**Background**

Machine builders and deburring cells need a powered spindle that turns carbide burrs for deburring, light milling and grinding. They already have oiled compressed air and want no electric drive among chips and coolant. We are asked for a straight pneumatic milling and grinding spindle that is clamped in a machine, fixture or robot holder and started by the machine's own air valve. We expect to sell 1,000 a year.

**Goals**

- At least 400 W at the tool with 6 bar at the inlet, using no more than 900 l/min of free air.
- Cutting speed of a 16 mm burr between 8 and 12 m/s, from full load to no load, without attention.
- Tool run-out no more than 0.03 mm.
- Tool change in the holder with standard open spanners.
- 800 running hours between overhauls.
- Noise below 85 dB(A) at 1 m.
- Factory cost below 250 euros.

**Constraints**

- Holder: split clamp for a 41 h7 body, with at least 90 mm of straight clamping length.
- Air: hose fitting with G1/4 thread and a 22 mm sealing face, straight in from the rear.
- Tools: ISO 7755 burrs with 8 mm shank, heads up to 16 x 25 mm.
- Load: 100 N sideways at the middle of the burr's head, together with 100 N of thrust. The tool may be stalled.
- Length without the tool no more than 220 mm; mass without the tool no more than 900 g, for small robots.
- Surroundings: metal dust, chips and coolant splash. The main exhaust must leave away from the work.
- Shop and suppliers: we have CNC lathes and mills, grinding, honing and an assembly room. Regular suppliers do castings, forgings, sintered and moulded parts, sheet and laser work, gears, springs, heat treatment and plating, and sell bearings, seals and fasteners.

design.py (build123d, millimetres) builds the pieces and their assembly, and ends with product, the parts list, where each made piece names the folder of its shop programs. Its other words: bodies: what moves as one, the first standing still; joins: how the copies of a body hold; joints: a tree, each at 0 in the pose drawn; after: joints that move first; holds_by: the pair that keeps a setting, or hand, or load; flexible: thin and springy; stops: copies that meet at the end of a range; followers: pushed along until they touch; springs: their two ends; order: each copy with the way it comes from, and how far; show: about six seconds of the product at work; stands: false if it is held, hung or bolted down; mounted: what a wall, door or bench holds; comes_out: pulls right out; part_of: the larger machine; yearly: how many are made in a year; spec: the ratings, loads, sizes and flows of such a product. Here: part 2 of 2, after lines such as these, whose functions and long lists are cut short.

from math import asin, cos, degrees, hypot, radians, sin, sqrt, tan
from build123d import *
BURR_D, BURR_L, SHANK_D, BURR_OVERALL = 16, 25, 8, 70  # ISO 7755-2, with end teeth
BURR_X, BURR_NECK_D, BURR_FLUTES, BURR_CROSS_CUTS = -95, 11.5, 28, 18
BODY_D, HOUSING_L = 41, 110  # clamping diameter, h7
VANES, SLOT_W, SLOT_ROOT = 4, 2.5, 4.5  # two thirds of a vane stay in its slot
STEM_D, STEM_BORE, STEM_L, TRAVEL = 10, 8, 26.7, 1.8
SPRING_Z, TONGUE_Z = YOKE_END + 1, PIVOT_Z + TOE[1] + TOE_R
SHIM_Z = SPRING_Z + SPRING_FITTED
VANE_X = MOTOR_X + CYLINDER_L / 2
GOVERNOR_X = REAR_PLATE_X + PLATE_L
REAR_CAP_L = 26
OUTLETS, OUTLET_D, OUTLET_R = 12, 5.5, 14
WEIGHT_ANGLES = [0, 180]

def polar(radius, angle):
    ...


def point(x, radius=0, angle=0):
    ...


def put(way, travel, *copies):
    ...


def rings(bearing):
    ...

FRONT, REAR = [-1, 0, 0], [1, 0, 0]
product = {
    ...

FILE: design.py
    "stops": [{"joint": "governor", "at": 0, "between": ["Governor sleeve-1", "Governor body-1"]},
              {"joint": "governor", "at": TRAVEL, "between": ["Governor sleeve-1", "Spring seat-1"]},
              {"joint": "release", "at": 0, "between": ["Collet-1", "Spindle-1"]}],
    "followers": [*[{"joint": f"vane {n}", "between": [f"Vane-{n}", "Cylinder-1"], "toward": 1} for n in range(1, VANES + 1)],
                  *[{"joint": f"weight {n}", "between": [f"Governor weight-{n}", "Governor sleeve-1"], "toward": 1} for n in (1, 2)]],
    "springs": [{"copy": "Governor spring-1", "from": ["sleeve", point(GOVERNOR_X + SPRING_Z)], "to": ["shaft", point(GOVERNOR_X + SHIM_Z)]}],
    "order": [  # threaded pieces are screwed along their moves
        {"group": "front end", "steps": [{"put": ["Front plate-1"]}, put(FRONT, 12, "Wave washer-2"), put(FRONT, 12, *rings("Front")),
                                         put(REAR, 10, "Spring pin-1")]},
        {"group": "rear end", "steps": [{"put": ["Rear plate-1"]}, put(REAR, 12, *rings("Rear")), put(FRONT, 8, "Spring pin-2"),
                                        put(REAR, 8, "Plate O-ring-1")]},
        {"group": "governor", "steps": [  # built and set to speed as a unit
            {"put": ["Governor body-1"]},
            *[put([0, *polar(1, a)], 12, f"Governor weight-{n}") for n, a in enumerate(WEIGHT_ANGLES, 1)],
            put([0, 0, 1], 15, "Pivot pin-1", "Pivot pin-2"),
            *[put(REAR, 30, f"{name}-1") for name in ("Governor sleeve", "Governor spring", "Setting shim", "Spring seat", "Governor circlip")]]},
        {"group": "motor", "steps": [  # the nut is tightened against the bare drum in soft jaws, the governor against the nut
            {"put": ["Rotor-1"]}, put(FRONT, 25, "Rotor spacer-1"), put(FRONT, 25, "@front end"), put(FRONT, 15, "Coupling nut-2"),
            put(REAR, 60, "Cylinder-1"), put(REAR, 60, *[f"Vane-{n}" for n in range(1, VANES + 1)]),
            put(REAR, 25, "Rotor spacer-2"), put(REAR, 35, "@rear end"), put(REAR, 15, "@governor")]},
        {"group": "cap", "steps": [{"put": ["Rear cap-1"]}, put(REAR, 20, "Filter disc-1"), put(FRONT, 25, "Muffler-1")]},
        {"group": "spindle", "steps": [{"put": ["Spindle-1"]}, put(REAR, 55, *rings("Nose")), put(REAR, 50, "Spindle circlip-1")]},
        {"group": "nose", "steps": [
            {"put": ["Nose cap-1"]}, put(REAR, 70, "@spindle"), put(REAR, 45, "Lock sleeve-1"), put(REAR, 20, "Wave washer-1"),
            put(REAR, 20, *rings("Tail")), put(REAR, 15, "Coupling nut-1"), put(REAR, 10, "Coupling-1")]},
        # The motor is slid in by hand, while the spindle is turned until the coupling takes it
        {"put": ["Housing-1"]}, put(FRONT, 40, "@nose"), put(REAR, 90, "@motor"), put(REAR, 40, "Air guide-1"),
        put(REAR, 10, "Seal bush-1"), put(REAR, 10, "Guide O-ring-1"), put(REAR, 30, "@cap"),
        put(FRONT, 30, "Collet-1"), put(FRONT, 40, "Burr-1"),
    ],
    "show": [{"move": {"release": 360}, "seconds": 0.7}, {"move": {"tool change": 35}, "seconds": 0.6},
             {"move": {"tool change": 0}, "seconds": 0.6}, {"move": {"release": 0}, "seconds": 0.7},
             {"move": {"run": 1080, "governor": TRAVEL}, "seconds": 2, "steady": True},
             {"move": {"run": 1800, "governor": 0}, "seconds": 1.8, "steady": True}],
    "stands": False,
    "mounted": ["Housing-1"],
    "part_of": "machine tool or deburring robot",
    "spec": {
        "size": [HOUSING_L + REAR_CAP_L - BURR_X, BODY_D, BODY_D],
        "grams": 750 + 85, "watts": 400,
        "mates": [["Rear cap-1", "G1/4 port", point(HOUSING_L + REAR_CAP_L), REAR],
                  ["Housing-1", "clamping diameter 41 h7"], ["Collet-1", "collet bore 8"]],
        "loads": [{"on": "Burr-1", "newtons": 100, "way": [0, 0, 1], "at": point(BURR_X + BURR_L / 2)},
                  {"on": "Burr-1", "newtons": 100, "way": REAR, "at": point(BURR_X)},
                  {"joint": "run", "newton_metres": 0.9}, {"in": "Air guide-1", "bar": 6}, {"in": "Cylinder-1", "bar": 6}],
        "flows": [{"of": "air", "bar": 6, "in": point(HOUSING_L + REAR_CAP_L - 2), "out": point(VANE_X, 13.4, -100),
                   "open": {"governor": 0}, "shut": {"governor": TRAVEL}},  # supply to the driving chamber
                  {"of": "air", "bar": 0.7, "in": point(VANE_X, 13.4, -260), "out": point(HOUSING_L + REAR_CAP_L - 2, OUTLET_R)}],  # exhaust
    },
}
